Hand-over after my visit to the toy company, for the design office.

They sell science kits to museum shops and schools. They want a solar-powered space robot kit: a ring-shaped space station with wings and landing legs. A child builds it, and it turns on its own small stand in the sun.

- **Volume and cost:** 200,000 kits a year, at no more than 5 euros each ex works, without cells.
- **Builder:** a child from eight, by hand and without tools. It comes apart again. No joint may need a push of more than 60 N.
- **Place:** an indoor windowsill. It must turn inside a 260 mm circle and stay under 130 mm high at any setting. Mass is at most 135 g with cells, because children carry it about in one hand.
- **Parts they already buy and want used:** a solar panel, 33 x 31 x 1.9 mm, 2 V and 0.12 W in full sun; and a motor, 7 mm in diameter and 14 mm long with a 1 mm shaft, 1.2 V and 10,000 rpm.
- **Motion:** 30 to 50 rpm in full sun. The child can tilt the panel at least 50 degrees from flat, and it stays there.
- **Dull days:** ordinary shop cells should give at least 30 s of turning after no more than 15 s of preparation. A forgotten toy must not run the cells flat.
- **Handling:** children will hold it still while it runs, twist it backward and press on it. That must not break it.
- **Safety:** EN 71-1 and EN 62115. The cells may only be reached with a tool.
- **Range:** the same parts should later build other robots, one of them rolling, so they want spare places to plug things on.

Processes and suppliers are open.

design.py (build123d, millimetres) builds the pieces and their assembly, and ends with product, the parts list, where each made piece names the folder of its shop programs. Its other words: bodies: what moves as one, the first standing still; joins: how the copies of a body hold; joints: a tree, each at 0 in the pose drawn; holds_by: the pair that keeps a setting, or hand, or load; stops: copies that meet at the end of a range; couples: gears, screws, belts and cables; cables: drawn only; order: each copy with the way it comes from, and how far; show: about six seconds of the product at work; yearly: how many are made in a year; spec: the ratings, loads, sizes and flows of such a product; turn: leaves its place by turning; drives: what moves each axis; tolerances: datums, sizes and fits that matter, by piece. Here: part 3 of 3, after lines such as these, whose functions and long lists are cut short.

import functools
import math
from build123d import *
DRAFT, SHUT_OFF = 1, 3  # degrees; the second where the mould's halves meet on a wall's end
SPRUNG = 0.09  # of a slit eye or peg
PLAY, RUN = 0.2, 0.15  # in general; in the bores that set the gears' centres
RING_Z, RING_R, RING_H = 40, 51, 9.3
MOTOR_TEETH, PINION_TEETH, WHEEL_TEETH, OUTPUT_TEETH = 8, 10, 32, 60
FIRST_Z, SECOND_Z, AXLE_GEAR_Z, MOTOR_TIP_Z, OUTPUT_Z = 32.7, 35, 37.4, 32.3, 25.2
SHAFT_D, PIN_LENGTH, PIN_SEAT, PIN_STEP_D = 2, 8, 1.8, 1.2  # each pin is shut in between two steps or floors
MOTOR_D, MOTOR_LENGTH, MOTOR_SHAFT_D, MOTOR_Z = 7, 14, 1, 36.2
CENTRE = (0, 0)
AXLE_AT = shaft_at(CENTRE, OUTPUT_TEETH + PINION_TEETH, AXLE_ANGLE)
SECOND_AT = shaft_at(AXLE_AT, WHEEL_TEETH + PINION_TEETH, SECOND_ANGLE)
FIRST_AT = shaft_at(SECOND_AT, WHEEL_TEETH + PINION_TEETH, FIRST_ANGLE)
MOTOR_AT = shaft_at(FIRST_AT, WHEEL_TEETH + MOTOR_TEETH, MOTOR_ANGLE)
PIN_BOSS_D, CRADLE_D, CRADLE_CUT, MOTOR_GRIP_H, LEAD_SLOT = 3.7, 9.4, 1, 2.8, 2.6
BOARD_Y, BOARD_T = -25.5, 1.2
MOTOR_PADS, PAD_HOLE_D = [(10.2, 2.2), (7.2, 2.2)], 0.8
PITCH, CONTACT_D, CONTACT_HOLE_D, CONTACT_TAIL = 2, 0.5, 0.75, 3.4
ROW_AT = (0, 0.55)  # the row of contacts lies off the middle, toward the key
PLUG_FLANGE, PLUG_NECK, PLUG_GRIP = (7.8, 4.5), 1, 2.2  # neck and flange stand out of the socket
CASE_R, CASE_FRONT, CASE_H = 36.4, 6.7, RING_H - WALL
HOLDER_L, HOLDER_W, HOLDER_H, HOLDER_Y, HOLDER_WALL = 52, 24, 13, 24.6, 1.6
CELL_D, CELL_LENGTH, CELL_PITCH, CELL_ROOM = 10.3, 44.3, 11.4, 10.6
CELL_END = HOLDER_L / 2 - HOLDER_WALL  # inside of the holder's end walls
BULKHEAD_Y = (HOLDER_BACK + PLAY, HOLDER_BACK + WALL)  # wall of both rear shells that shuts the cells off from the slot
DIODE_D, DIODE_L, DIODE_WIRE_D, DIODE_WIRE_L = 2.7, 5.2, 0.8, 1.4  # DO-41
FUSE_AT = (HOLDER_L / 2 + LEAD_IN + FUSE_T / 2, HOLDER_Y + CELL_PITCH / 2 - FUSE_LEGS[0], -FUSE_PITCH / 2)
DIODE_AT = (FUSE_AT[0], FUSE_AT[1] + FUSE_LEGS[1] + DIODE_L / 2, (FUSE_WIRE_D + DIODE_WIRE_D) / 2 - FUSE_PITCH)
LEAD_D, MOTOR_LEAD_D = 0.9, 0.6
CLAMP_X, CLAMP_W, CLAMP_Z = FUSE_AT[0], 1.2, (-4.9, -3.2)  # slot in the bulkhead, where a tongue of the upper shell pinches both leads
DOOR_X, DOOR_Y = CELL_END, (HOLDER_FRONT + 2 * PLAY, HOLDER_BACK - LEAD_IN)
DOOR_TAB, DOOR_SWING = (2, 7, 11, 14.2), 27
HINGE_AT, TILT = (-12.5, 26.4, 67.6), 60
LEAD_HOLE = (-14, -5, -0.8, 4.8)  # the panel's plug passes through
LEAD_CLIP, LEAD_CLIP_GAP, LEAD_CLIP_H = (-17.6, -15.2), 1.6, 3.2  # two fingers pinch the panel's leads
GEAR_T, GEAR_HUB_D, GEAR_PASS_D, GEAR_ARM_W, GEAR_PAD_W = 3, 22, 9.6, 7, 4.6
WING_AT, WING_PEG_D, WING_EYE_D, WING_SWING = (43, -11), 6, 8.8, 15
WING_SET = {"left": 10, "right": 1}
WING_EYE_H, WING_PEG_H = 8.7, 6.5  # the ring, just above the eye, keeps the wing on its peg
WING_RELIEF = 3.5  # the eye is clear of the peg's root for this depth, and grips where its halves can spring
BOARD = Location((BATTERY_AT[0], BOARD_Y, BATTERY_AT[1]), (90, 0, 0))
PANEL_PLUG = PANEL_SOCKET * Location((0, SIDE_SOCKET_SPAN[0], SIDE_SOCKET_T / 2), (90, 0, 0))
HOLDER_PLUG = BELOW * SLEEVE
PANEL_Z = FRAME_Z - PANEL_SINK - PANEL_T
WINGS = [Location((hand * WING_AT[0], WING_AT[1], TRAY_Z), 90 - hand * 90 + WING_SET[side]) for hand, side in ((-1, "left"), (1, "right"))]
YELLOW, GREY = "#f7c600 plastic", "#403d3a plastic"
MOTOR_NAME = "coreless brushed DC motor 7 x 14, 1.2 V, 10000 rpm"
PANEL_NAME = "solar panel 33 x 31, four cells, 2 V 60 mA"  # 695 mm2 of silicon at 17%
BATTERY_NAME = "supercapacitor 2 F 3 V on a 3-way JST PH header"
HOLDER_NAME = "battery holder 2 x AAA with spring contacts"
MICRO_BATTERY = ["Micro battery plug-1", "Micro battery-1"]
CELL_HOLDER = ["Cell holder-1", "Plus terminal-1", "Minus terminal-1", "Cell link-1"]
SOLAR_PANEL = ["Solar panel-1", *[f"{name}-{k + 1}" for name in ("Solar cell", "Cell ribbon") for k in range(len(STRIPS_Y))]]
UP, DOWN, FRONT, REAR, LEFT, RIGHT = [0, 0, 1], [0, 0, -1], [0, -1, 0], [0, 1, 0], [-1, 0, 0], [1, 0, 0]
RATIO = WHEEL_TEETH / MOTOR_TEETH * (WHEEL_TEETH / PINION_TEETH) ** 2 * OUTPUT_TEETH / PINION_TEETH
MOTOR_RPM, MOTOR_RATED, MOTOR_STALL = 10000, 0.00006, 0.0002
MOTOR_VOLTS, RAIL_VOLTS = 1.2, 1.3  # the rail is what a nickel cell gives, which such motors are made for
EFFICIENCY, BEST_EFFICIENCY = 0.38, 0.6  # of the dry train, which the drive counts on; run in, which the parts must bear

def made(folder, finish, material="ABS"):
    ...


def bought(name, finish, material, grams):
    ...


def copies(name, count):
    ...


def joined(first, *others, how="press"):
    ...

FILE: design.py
def put(way, travel, *names):
    return {"put": list(names), "from": way, "travel": travel}


def group(name, first, *steps):
    return {"group": name, "steps": [{"put": first}, *steps]}


def swing(side):
    return [-WING_SWING - WING_SET[side], WING_SWING - WING_SET[side]]


def wing_band(at, d, root):
    """The size of a wing's bore or peg half-way up their grip; d is the size at the root, from where the draft narrows both."""
    height = (WING_RELIEF + WING_PEG_H) / 2
    r = d / 2 - height * math.tan(math.radians(DRAFT / 2))
    return {"at": [at[0], round(at[1] + r, 2), root + height], "size": [-0.04, 0.04]}


def terminal_of(plug_place, way):
    """Where a wire leaves a plug's outer way."""
    return list((plug_place * Pos(way * PITCH, ROW_AT[1], PLUG_GRIP)).position)


def panel_lead(way, finish):
    """From the panel's back through the frame's floor, down inside the ring on the left, round a loop of slack for the tilt, and to its plug."""
    x, y = (LEAD_HOLE[0] + LEAD_HOLE[1]) / 2, (LEAD_HOLE[2] + LEAD_HOLE[3] + way * LEAD_D) / 2
    end, side = terminal_of(PANEL_PLUG, -way), way * LEAD_D * 0.6
    return {"d": LEAD_D, "finish": finish, "through": [
        ["panel", [x, y, PANEL_Z], DOWN],
        ["panel", [LEAD_CLIP[1], y, 62], LEFT],
        ["station", [-28.5, y, 52], [-0.15, 0, -1]],
        ["station", [-28.5, y, 33], DOWN],
        ["station", [-28.5, 7.5, 27 + side], REAR],
        ["station", [-24.5, 11.5, 27 + side], RIGHT],
        ["station", [-20.5, 7.5, 27 + side], FRONT],
        ["station", [-21.5, end[1] + 6, 24 + side], [0, -1, -0.3]],
        ["station", [end[0] - 4, end[1], 20.5 + side], RIGHT],
        ["station", end, UP]]}


def motor_lead(pad, finish):
    """From a pad on the board, up into the cabin and down to the motor's brush cap."""
    start = list((BOARD * Pos(*MOTOR_PADS[pad], BOARD_T)).position)
    x, y, z = MOTOR_AT[0], MOTOR_AT[1] - LEAD_SLOT + (1 + 1.5 * pad) * MOTOR_LEAD_D, MOTOR_Z + MOTOR_LENGTH
    return {"d": MOTOR_LEAD_D, "finish": finish, "through": [
        ["station", start, FRONT],
        ["station", [start[0], start[1] - 3, start[2] + 3], UP],
        ["station", [x - 9, y, z + 3], RIGHT],
        ["station", [x - 2, y, z + 3], RIGHT],
        ["station", [x + 1, y, z], DOWN]]}


def holder_leads():
    """Red from the diode and black from the minus terminal, through the bulkhead's clamp and along behind it to the charging plug."""
    x, y, z = DIODE_AT
    low, high = RING_Z + CLAMP_Z[0] + LEAD_D / 2, RING_Z + CLAMP_Z[1] - LEAD_D / 2
    plus, minus = terminal_of(HOLDER_PLUG, -1), terminal_of(HOLDER_PLUG, 1)
    red = [([x, y + DIODE_L / 2 + DIODE_WIRE_L, RING_Z + z], REAR), ([CLAMP_X, BULKHEAD_Y[1], low], REAR), ([CLAMP_X - 3, 40.3, low + 0.7], LEFT),
           ([plus[0] + 5, plus[1], low + 0.3], LEFT), (plus, DOWN)]
    black = [([CELL_END + HOLDER_WALL - PLAY, HOLDER_Y - CELL_PITCH / 2, RING_Z], [1, 0, 1]), ([x, FUSE_AT[1], RING_Z + 3], REAR), ([x, y - 2, RING_Z + 2.6], [0, 1, -0.4]),
             ([CLAMP_X, BULKHEAD_Y[0], high], REAR), ([CLAMP_X, BULKHEAD_Y[1], high], REAR), ([CLAMP_X - 3, 40.3, high + 1], LEFT),
             ([minus[0] + 3, 39.2, high + 1], LEFT), (minus, DOWN)]
    return [{"d": LEAD_D, "finish": finish, "through": [["station", *point] for point in way]} for way, finish in ((red, "red plastic"), (black, "black plastic"))]


product = {
    "name": "Solar space station robot, toy kit",
    "yearly": 200000,
    "pieces": {
        "Dome": made("dome", GREY),
        "Hex shaft": made("hex_shaft", "nickel", "cold-heading steel C10C"),
        "Output gear": made("output_gear", "white plastic", "acetal (POM)"),
        "Top disc": made("top_disc", GREY),
        "Gearbox base": made("gearbox_base", YELLOW),
        "Gearbox lid": made("gearbox_lid", YELLOW),
        "Lower gearbox tray": made("lower_tray", YELLOW),
        "Lower gearbox lid": made("lower_lid", YELLOW),
        "Motor": bought(MOTOR_NAME, "nickel", "steel", 2.2),
        "Motor rotor": bought(MOTOR_NAME, "copper", "steel", 0.5),
        "Motor pinion": made("motor_pinion", "white plastic", "acetal (POM)"),
        "Yellow gear": made("yellow_gear", "yellow plastic", "acetal (POM)"),
        "Short shaft": {"bought": f"ISO2338 {SHAFT_D}x{PIN_LENGTH}"},
        "Axle": made("axle", "nickel", "cold-heading steel C10C"),
        "Axle gear": made("axle_gear", "grey plastic", "acetal (POM)"),
        "Blue pinion": made("blue_pinion", "blue plastic", "acetal (POM)"),
        "Wheel hub": made("wheel_hub", YELLOW),
        "Tyre": made("tyre", "black rubber", "rubber NR"),
        "Motor board": made("board", "green", "FR4"),
        "Battery socket": bought("board receptacle for a JST PH header, 3 ways, 2 A", "white plastic", "PA6", 0.2),
        "Panel socket": bought("JST PH S3B-PH-K socket, 3 ways, 2 A", "white plastic", "PA6", 0.25),
        "Regulator": bought("low-dropout regulator 1.3 V, 500 mA, SOT-23-5", "black plastic", "epoxy", 0.02),
        "Plug": bought("JST PH PHR-3 plug, 3 ways, 2 A", "white plastic", "PA6", 0.2),
        "Micro battery plug": bought(BATTERY_NAME, "black plastic", "PVC", 1),
        "Micro battery": bought(BATTERY_NAME, "white plastic", "aluminium", 1.5),
        "Battery case": made("battery_case", GREY),
        "Battery case bottom": made("battery_case_bottom", GREY),
        "Battery door": made("battery_door", GREY),
        "Resettable fuse": bought("PTC resettable fuse MF-R050, 0.5 A hold, 1 A trip, 0.6 ohm", "#d9a520 plastic", "epoxy", 0.3),
        "Charging diode": bought("silicon diode 1N4001, 1 A, 30 A surge", "black plastic", "epoxy", 0.2),
        "Cell holder": bought(HOLDER_NAME, "black plastic", "PP", 4.5),
        "Plus terminal": bought(HOLDER_NAME, "nickel", "steel", 0.2),
        "Minus terminal": bought(HOLDER_NAME, "nickel", "spring steel", 0.3),
        "Cell link": bought(HOLDER_NAME, "nickel", "spring steel", 0.4),
        "Cell": {"bought": "CELL AAA", "grams": 11.5},
        "Front shell arched": made("front_shell_arched", YELLOW),
        "Front shell pegged": made("front_shell_pegged", YELLOW),
        "Front shell plain": made("front_shell_plain", YELLOW),
        "Side shell pegged": made("side_shell_pegged", YELLOW),
        "Side shell plain": made("side_shell_plain", YELLOW),
        "Rear shell top": made("rear_shell_top", YELLOW),
        "Rear shell bottom": made("rear_shell_bottom", YELLOW),
        "Panel post": made("panel_post", GREY),
        "Post cheek": made("post_cheek", GREY),
        "Panel arm": made("panel_arm", GREY),
        "Panel frame": made("panel_frame", "#55524f plastic"),
        "Sponge pad": made("sponge_pad", "black foam", "foam"),
        "Solar panel": bought(PANEL_NAME, "black plastic", "FR4", 3.2),
        "Solar cell": bought(PANEL_NAME, "#142c78 plastic", "silicon", 0.12),
        "Cell ribbon": bought(PANEL_NAME, "nickel", "copper", 0.01),
        "Landing frame": made("landing_frame", GREY),
        "Strut": made("strut", GREY),
        "Foot": made("foot", GREY),
        "Wing": made("wing", GREY),
        "Wing cell": made("wing_cell", "#142c78 plastic", "PET"),
    },
    "bodies": {
        "dome": ["Dome-1", "Hex shaft-1", "Output gear-1", "Top disc-1"],
        "station": [
            "Gearbox base-1", "Gearbox lid-1", "Lower gearbox tray-1", "Lower gearbox lid-1", "Motor-1", *copies("Short shaft", 3),
            "Motor board-1", "Battery socket-1", "Panel socket-1", "Regulator-1", *copies("Plug", 2), *MICRO_BATTERY,
            "Battery case-1", "Battery case bottom-1", "Battery door-1", *CELL_HOLDER, "Resettable fuse-1", "Charging diode-1", *copies("Cell", 2),
            "Front shell arched-1", "Front shell pegged-1", *copies("Front shell plain", 2), *copies("Side shell pegged", 2), *copies("Side shell plain", 2),
            "Rear shell top-1", "Rear shell bottom-1", "Panel post-1", "Post cheek-1", "Landing frame-1", *copies("Strut", 4), *copies("Foot", 4)],
        "axle": ["Axle-1", "Axle gear-1", "Blue pinion-1", "Wheel hub-1", "Tyre-1"],
        "second gear": ["Yellow gear-2"],
        "first gear": ["Yellow gear-1"],
        "rotor": ["Motor rotor-1", "Motor pinion-1"],
        "panel": ["Panel arm-1", "Panel frame-1", *copies("Sponge pad", 3), *SOLAR_PANEL],
        "left wing": ["Wing-1", "Wing cell-1", "Wing cell-2"],
        "right wing": ["Wing-2", "Wing cell-3", "Wing cell-4"],
    },
    # The kit is built and taken apart by hand: its pegs and tenons are push fits that let go when they are pried.
    "joins": [
        *joined("Hex shaft-1", "Dome-1", "Top disc-1"),
        *joined("Axle-1", "Axle gear-1", "Blue pinion-1", "Wheel hub-1"),
        *joined("Wheel hub-1", "Tyre-1"),  # stretched on
        *joined("Motor rotor-1", "Motor pinion-1"),
        *joined("Gearbox base-1", "Gearbox lid-1", "Short shaft-1", "Short shaft-2", "Lower gearbox lid-1"),
        *joined("Gearbox base-1", "Battery case-1", "Battery case bottom-1", "Front shell arched-1", "Front shell pegged-1"),
        *joined("Gearbox lid-1", "Motor-1"),
        *joined("Lower gearbox tray-1", "Lower gearbox lid-1", "Landing frame-1"),
        *joined("Motor board-1", "Battery socket-1", "Panel socket-1", "Regulator-1", how="solder"),
        *joined("Battery socket-1", "Micro battery plug-1"),  # both plugs hold by their contacts and latch ribs, and pull out by hand
        *joined("Panel socket-1", "Plug-1"),
        *joined("Battery case-1", "Battery case bottom-1", "Panel post-1"),
        *joined("Battery door-1", "Rear shell bottom-1", how="snap"),
        *joined("Resettable fuse-1", "Plus terminal-1", "Charging diode-1", how="solder"),
        *joined("Front shell arched-1", "Front shell plain-2", "Side shell pegged-1"),
        *joined("Front shell pegged-1", "Front shell plain-1", "Side shell pegged-2"),
        *joined("Side shell pegged-1", "Side shell plain-2"),
        *joined("Side shell pegged-2", "Side shell plain-1"),
        *joined("Rear shell bottom-1", "Rear shell top-1", "Side shell pegged-1", "Side shell pegged-2"),
        *joined("Panel post-1", "Post cheek-1", "Short shaft-3"),
        *joined("Post cheek-1", "Short shaft-3"),
        *joined("Panel arm-1", "Panel frame-1"),
        *joined("Panel frame-1", *copies("Sponge pad", 3), how="glue"),  # the pads and the wings' cells are self-adhesive
        *joined("Solar panel-1", *copies("Sponge pad", 3), *SOLAR_PANEL[1:], how="glue"),  # the cells come potted in resin
        *joined("Wing-1", "Wing cell-1", "Wing cell-2", how="glue"),
        *joined("Wing-2", "Wing cell-3", "Wing cell-4", how="glue"),
        *joined("Landing frame-1", "Strut-1", "Strut-2"),
        *joined("Rear shell bottom-1", "Strut-3", "Strut-4"),
        *[[strut, foot, "press"] for strut, foot in zip(copies("Strut", 4), copies("Foot", 4))],
    ],
    "joints": [
        {"name": "spin", "type": "hinge", "on": "dome", "moves": "station", "at": [0, 0, OUTPUT_Z], "axis": UP},
        {"name": "axle", "type": "hinge", "on": "station", "moves": "axle", "at": [*AXLE_AT, AXLE_GEAR_Z], "axis": UP},
        {"name": "second gear", "type": "hinge", "on": "station", "moves": "second gear", "at": [*SECOND_AT, SECOND_Z], "axis": UP},
        {"name": "first gear", "type": "hinge", "on": "station", "moves": "first gear", "at": [*FIRST_AT, FIRST_Z], "axis": UP},
        {"name": "rotor", "type": "hinge", "on": "station", "moves": "rotor", "at": [*MOTOR_AT, MOTOR_Z], "axis": UP},
        {"name": "panel tilt", "type": "hinge", "on": "station", "moves": "panel", "at": list(HINGE_AT), "axis": LEFT,
         "range": [0, TILT], "holds_by": ["Short shaft-3", "Panel arm-1"]},
        *[{"name": f"{side} wing", "type": "hinge", "on": "station", "moves": f"{side} wing", "at": list(place.position), "axis": UP,
           "range": swing(side), "holds_by": ["Landing frame-1", wing]} for side, place, wing in zip(WING_SET, WINGS, copies("Wing", 2))],
    ],
    "stops": [
        *[{"joint": "panel tilt", "at": angle, "between": ["Panel arm-1", "Panel post-1"]} for angle in (0, TILT)],
        *[{"joint": f"{side} wing", "at": angle, "between": [wing, "Landing frame-1"]} for side, wing in zip(WING_SET, copies("Wing", 2)) for angle in swing(side)],
    ],
    "couples": [
        {"follows": "axle", "drive": "spin", "ratio": OUTPUT_TEETH / PINION_TEETH, "between": ["Blue pinion-1", "Output gear-1"]},
        {"follows": "second gear", "drive": "axle", "ratio": -WHEEL_TEETH / PINION_TEETH, "between": ["Yellow gear-2", "Axle gear-1"]},
        {"follows": "first gear", "drive": "second gear", "ratio": -WHEEL_TEETH / PINION_TEETH, "between": ["Yellow gear-1", "Yellow gear-2"]},
        {"follows": "rotor", "drive": "first gear", "ratio": -WHEEL_TEETH / MOTOR_TEETH, "between": ["Motor pinion-1", "Yellow gear-1"]},
    ],
    "drives": [{"joint": "spin", "by": ["Motor-1", "Motor rotor-1"], "rated": round(MOTOR_RATED * RATIO * EFFICIENCY, 4),
                "peak": round(MOTOR_STALL * RATIO * EFFICIENCY, 4), "speed": round(MOTOR_RPM * 6 / RATIO)}],
    # Sun rail: solar panel, 2 V 60 mA, by its red and black leads to Plug-1, which stays in the panel socket.
    # Store rail: the sun rail through a Schottky diode, and the micro battery on the board's receptacle; 1.3 to 2.9 V.
    # With the micro battery pulled, 47 uF on that rail saves the panel's current for the motor's start.
    # Motor rail: 1.3 V from the store rail's 500 mA regulator, by red and blue leads; 43 mA running, 60 rated, 190 stalled.
    # Two Schottky diodes lead the motor's own current past the regulator when the dome is turned by hand.
    # Charging rail: two AAA cells, 3.2 V at most, through the fuse and the diode to Plug-2, which is fast in the ring and meets no other rail.
    # With the toy in the hand, the micro battery is pulled off the front and pushed on Plug-2 for 10 s: 1.8 A at first, 2.35 V at the end, 2.9 V if it is left there.
    # That charge runs the station for 45 s. The kit has no switch, sensor or brake: it stops in the shade, with the micro battery pulled.
    "cables": [
        panel_lead(1, "red plastic"), panel_lead(-1, "black plastic"),
        motor_lead(0, "red plastic"), motor_lead(1, "blue plastic"),
        *holder_leads(),
    ],

    # Motor and board come wired together, and panel and holder come with their plugs; each goes in as a step of its own
    # The cells go in last, and are changed through the door: a screwdriver's tip pushes its latch forward.
    "order": [
        {"put": ["Gearbox base-1"]},
        put(UP, 15, "Short shaft-1", "Short shaft-2"),
        put(UP, 15, "Yellow gear-1"),
        put(UP, 15, "Yellow gear-2"),
        group("axle", ["Axle-1"], put(UP, 22, "Axle gear-1")),
        put(UP, 22, "@axle"),
        group("motor", ["Motor-1", "Motor rotor-1"], put(DOWN, 8, "Motor pinion-1")),
        put(UP, 15, "@motor"),
        group("board", ["Motor board-1"], put(FRONT, 8, "Battery socket-1", "Panel socket-1", "Regulator-1")),
        put(UP, 15, "@board"),
        put(UP, 25, "Gearbox lid-1"),
        group("wheel", ["Wheel hub-1"], put(UP, 8, "Tyre-1")),
        put(UP, 10, "@wheel"),
        put(DOWN, 10, "Blue pinion-1"),
        put(DOWN, 20, "Battery case bottom-1"),
        put(UP, 25, "Battery case-1"),
        group("holder", CELL_HOLDER, put(RIGHT, 8, "Resettable fuse-1"), put(REAR, 12, "Charging diode-1")),
        put(REAR, 30, "@holder"),
        group("lower gearbox", ["Lower gearbox tray-1"], put(UP, 12, "Output gear-1"), put(UP, 10, "Lower gearbox lid-1")),
        put(DOWN, 15, "@lower gearbox"),
        put(UP, 30, "Front shell arched-1"),
        group("left side", ["Side shell pegged-1"], put(DOWN, 10, "Side shell plain-2")),
        put(DOWN, 30, "@left side"),
        put(DOWN, 30, "Front shell plain-2"),
        put(DOWN, 30, "Front shell pegged-1"),
        group("right side", ["Side shell pegged-2"], put(UP, 10, "Side shell plain-1")),
        put(UP, 30, "@right side"),
        put(UP, 30, "Front shell plain-1"),
        group("rear", ["Rear shell bottom-1"], put(UP, 20, "Plug-2")),
        put(DOWN, 30, "@rear"),
        put(UP, 25, "Rear shell top-1"),
        *[group(f"wing {k}", [f"Wing-{k}"], put(UP, 5, f"Wing cell-{2 * k - 1}", f"Wing cell-{2 * k}")) for k in (1, 2)],
        group("landing gear", ["Landing frame-1"], put(UP, 18, "Strut-1", "Strut-2"), put(DOWN, 10, "Foot-1", "Foot-2"),
              put(UP, 12, "@wing 1"), put(UP, 12, "@wing 2")),
        put(DOWN, 25, "@landing gear"),
        put(DOWN, 10, "Strut-3", "Strut-4"),
        put(DOWN, 10, "Foot-3", "Foot-4"),
        group("stand", ["Dome-1"], put(UP, 12, "Hex shaft-1")),
        put(DOWN, 45, "@stand"),
        put(UP, 12, "Top disc-1"),
        group("post", ["Panel post-1"], put(RIGHT, 10, "Short shaft-3")),
        group("solar module", ["Panel frame-1"], put(UP, 8, *copies("Sponge pad", 3)), put(UP, 8, *SOLAR_PANEL), put(UP, 10, "Panel arm-1"),
              put(LEFT, 15, "@post"), put(RIGHT, 35, "Post cheek-1")),
        put(UP, 20, "@solar module"),
        put(DOWN, 6, "Plug-1"),
        {"put": ["Cell-2"], "path": [[0, 0, -4.6], [0, 4.2, 0], [0, 0, -15]]},
        put(DOWN, 18, "Cell-1"),
        {"put": ["Battery door-1"], "turn": {"at": [0, DOOR_Y[0], RING_Z - CASE_H], "axis": LEFT, "angle": DOOR_SWING},
         "path": [list(Vector(0, 10, 0).rotate(Axis.X, -DOOR_SWING)), [0, 0, -15]]},
        put(FRONT, 30, *MICRO_BATTERY),
    ],
    "show": [
        {"move": {"panel tilt": 35, "left wing": -WING_SET["left"], "right wing": -WING_SET["right"]}, "seconds": 1},
        {"move": {"spin": 720}, "seconds": 4, "steady": True},
        {"move": {"panel tilt": 0, "left wing": 0, "right wing": 0}, "seconds": 1},
    ],
    # The friction of the panel and of the wings lies in these bores and pegs, so they are held closer than the rest.
    "tolerances": {"Panel arm": {"features": [{"at": [0, 0, 0], "d": SHAFT_D - SPRUNG, "size": [-0.035, 0.035]}]},
                   "Wing": {"features": [wing_band(CENTRE, WING_PEG_D - SPRUNG, 0)]},
                   "Landing frame": {"features": [wing_band((hand * WING_AT[0], WING_AT[1]), WING_PEG_D, GEAR_T) for hand in (1, -1)]}},
    "spec": {"size": [223, None, 73], "grams": 113, "volts": 2, "watts": 0.12, "use": "toy, indoor", "rpm": MOTOR_RPM,
             "loads": [{"joint": "spin", "newton_metres": round(MOTOR_STALL * RAIL_VOLTS / MOTOR_VOLTS * RATIO * BEST_EFFICIENCY, 3)}]},  # the motor's stall; a hand turns the gears backward
}
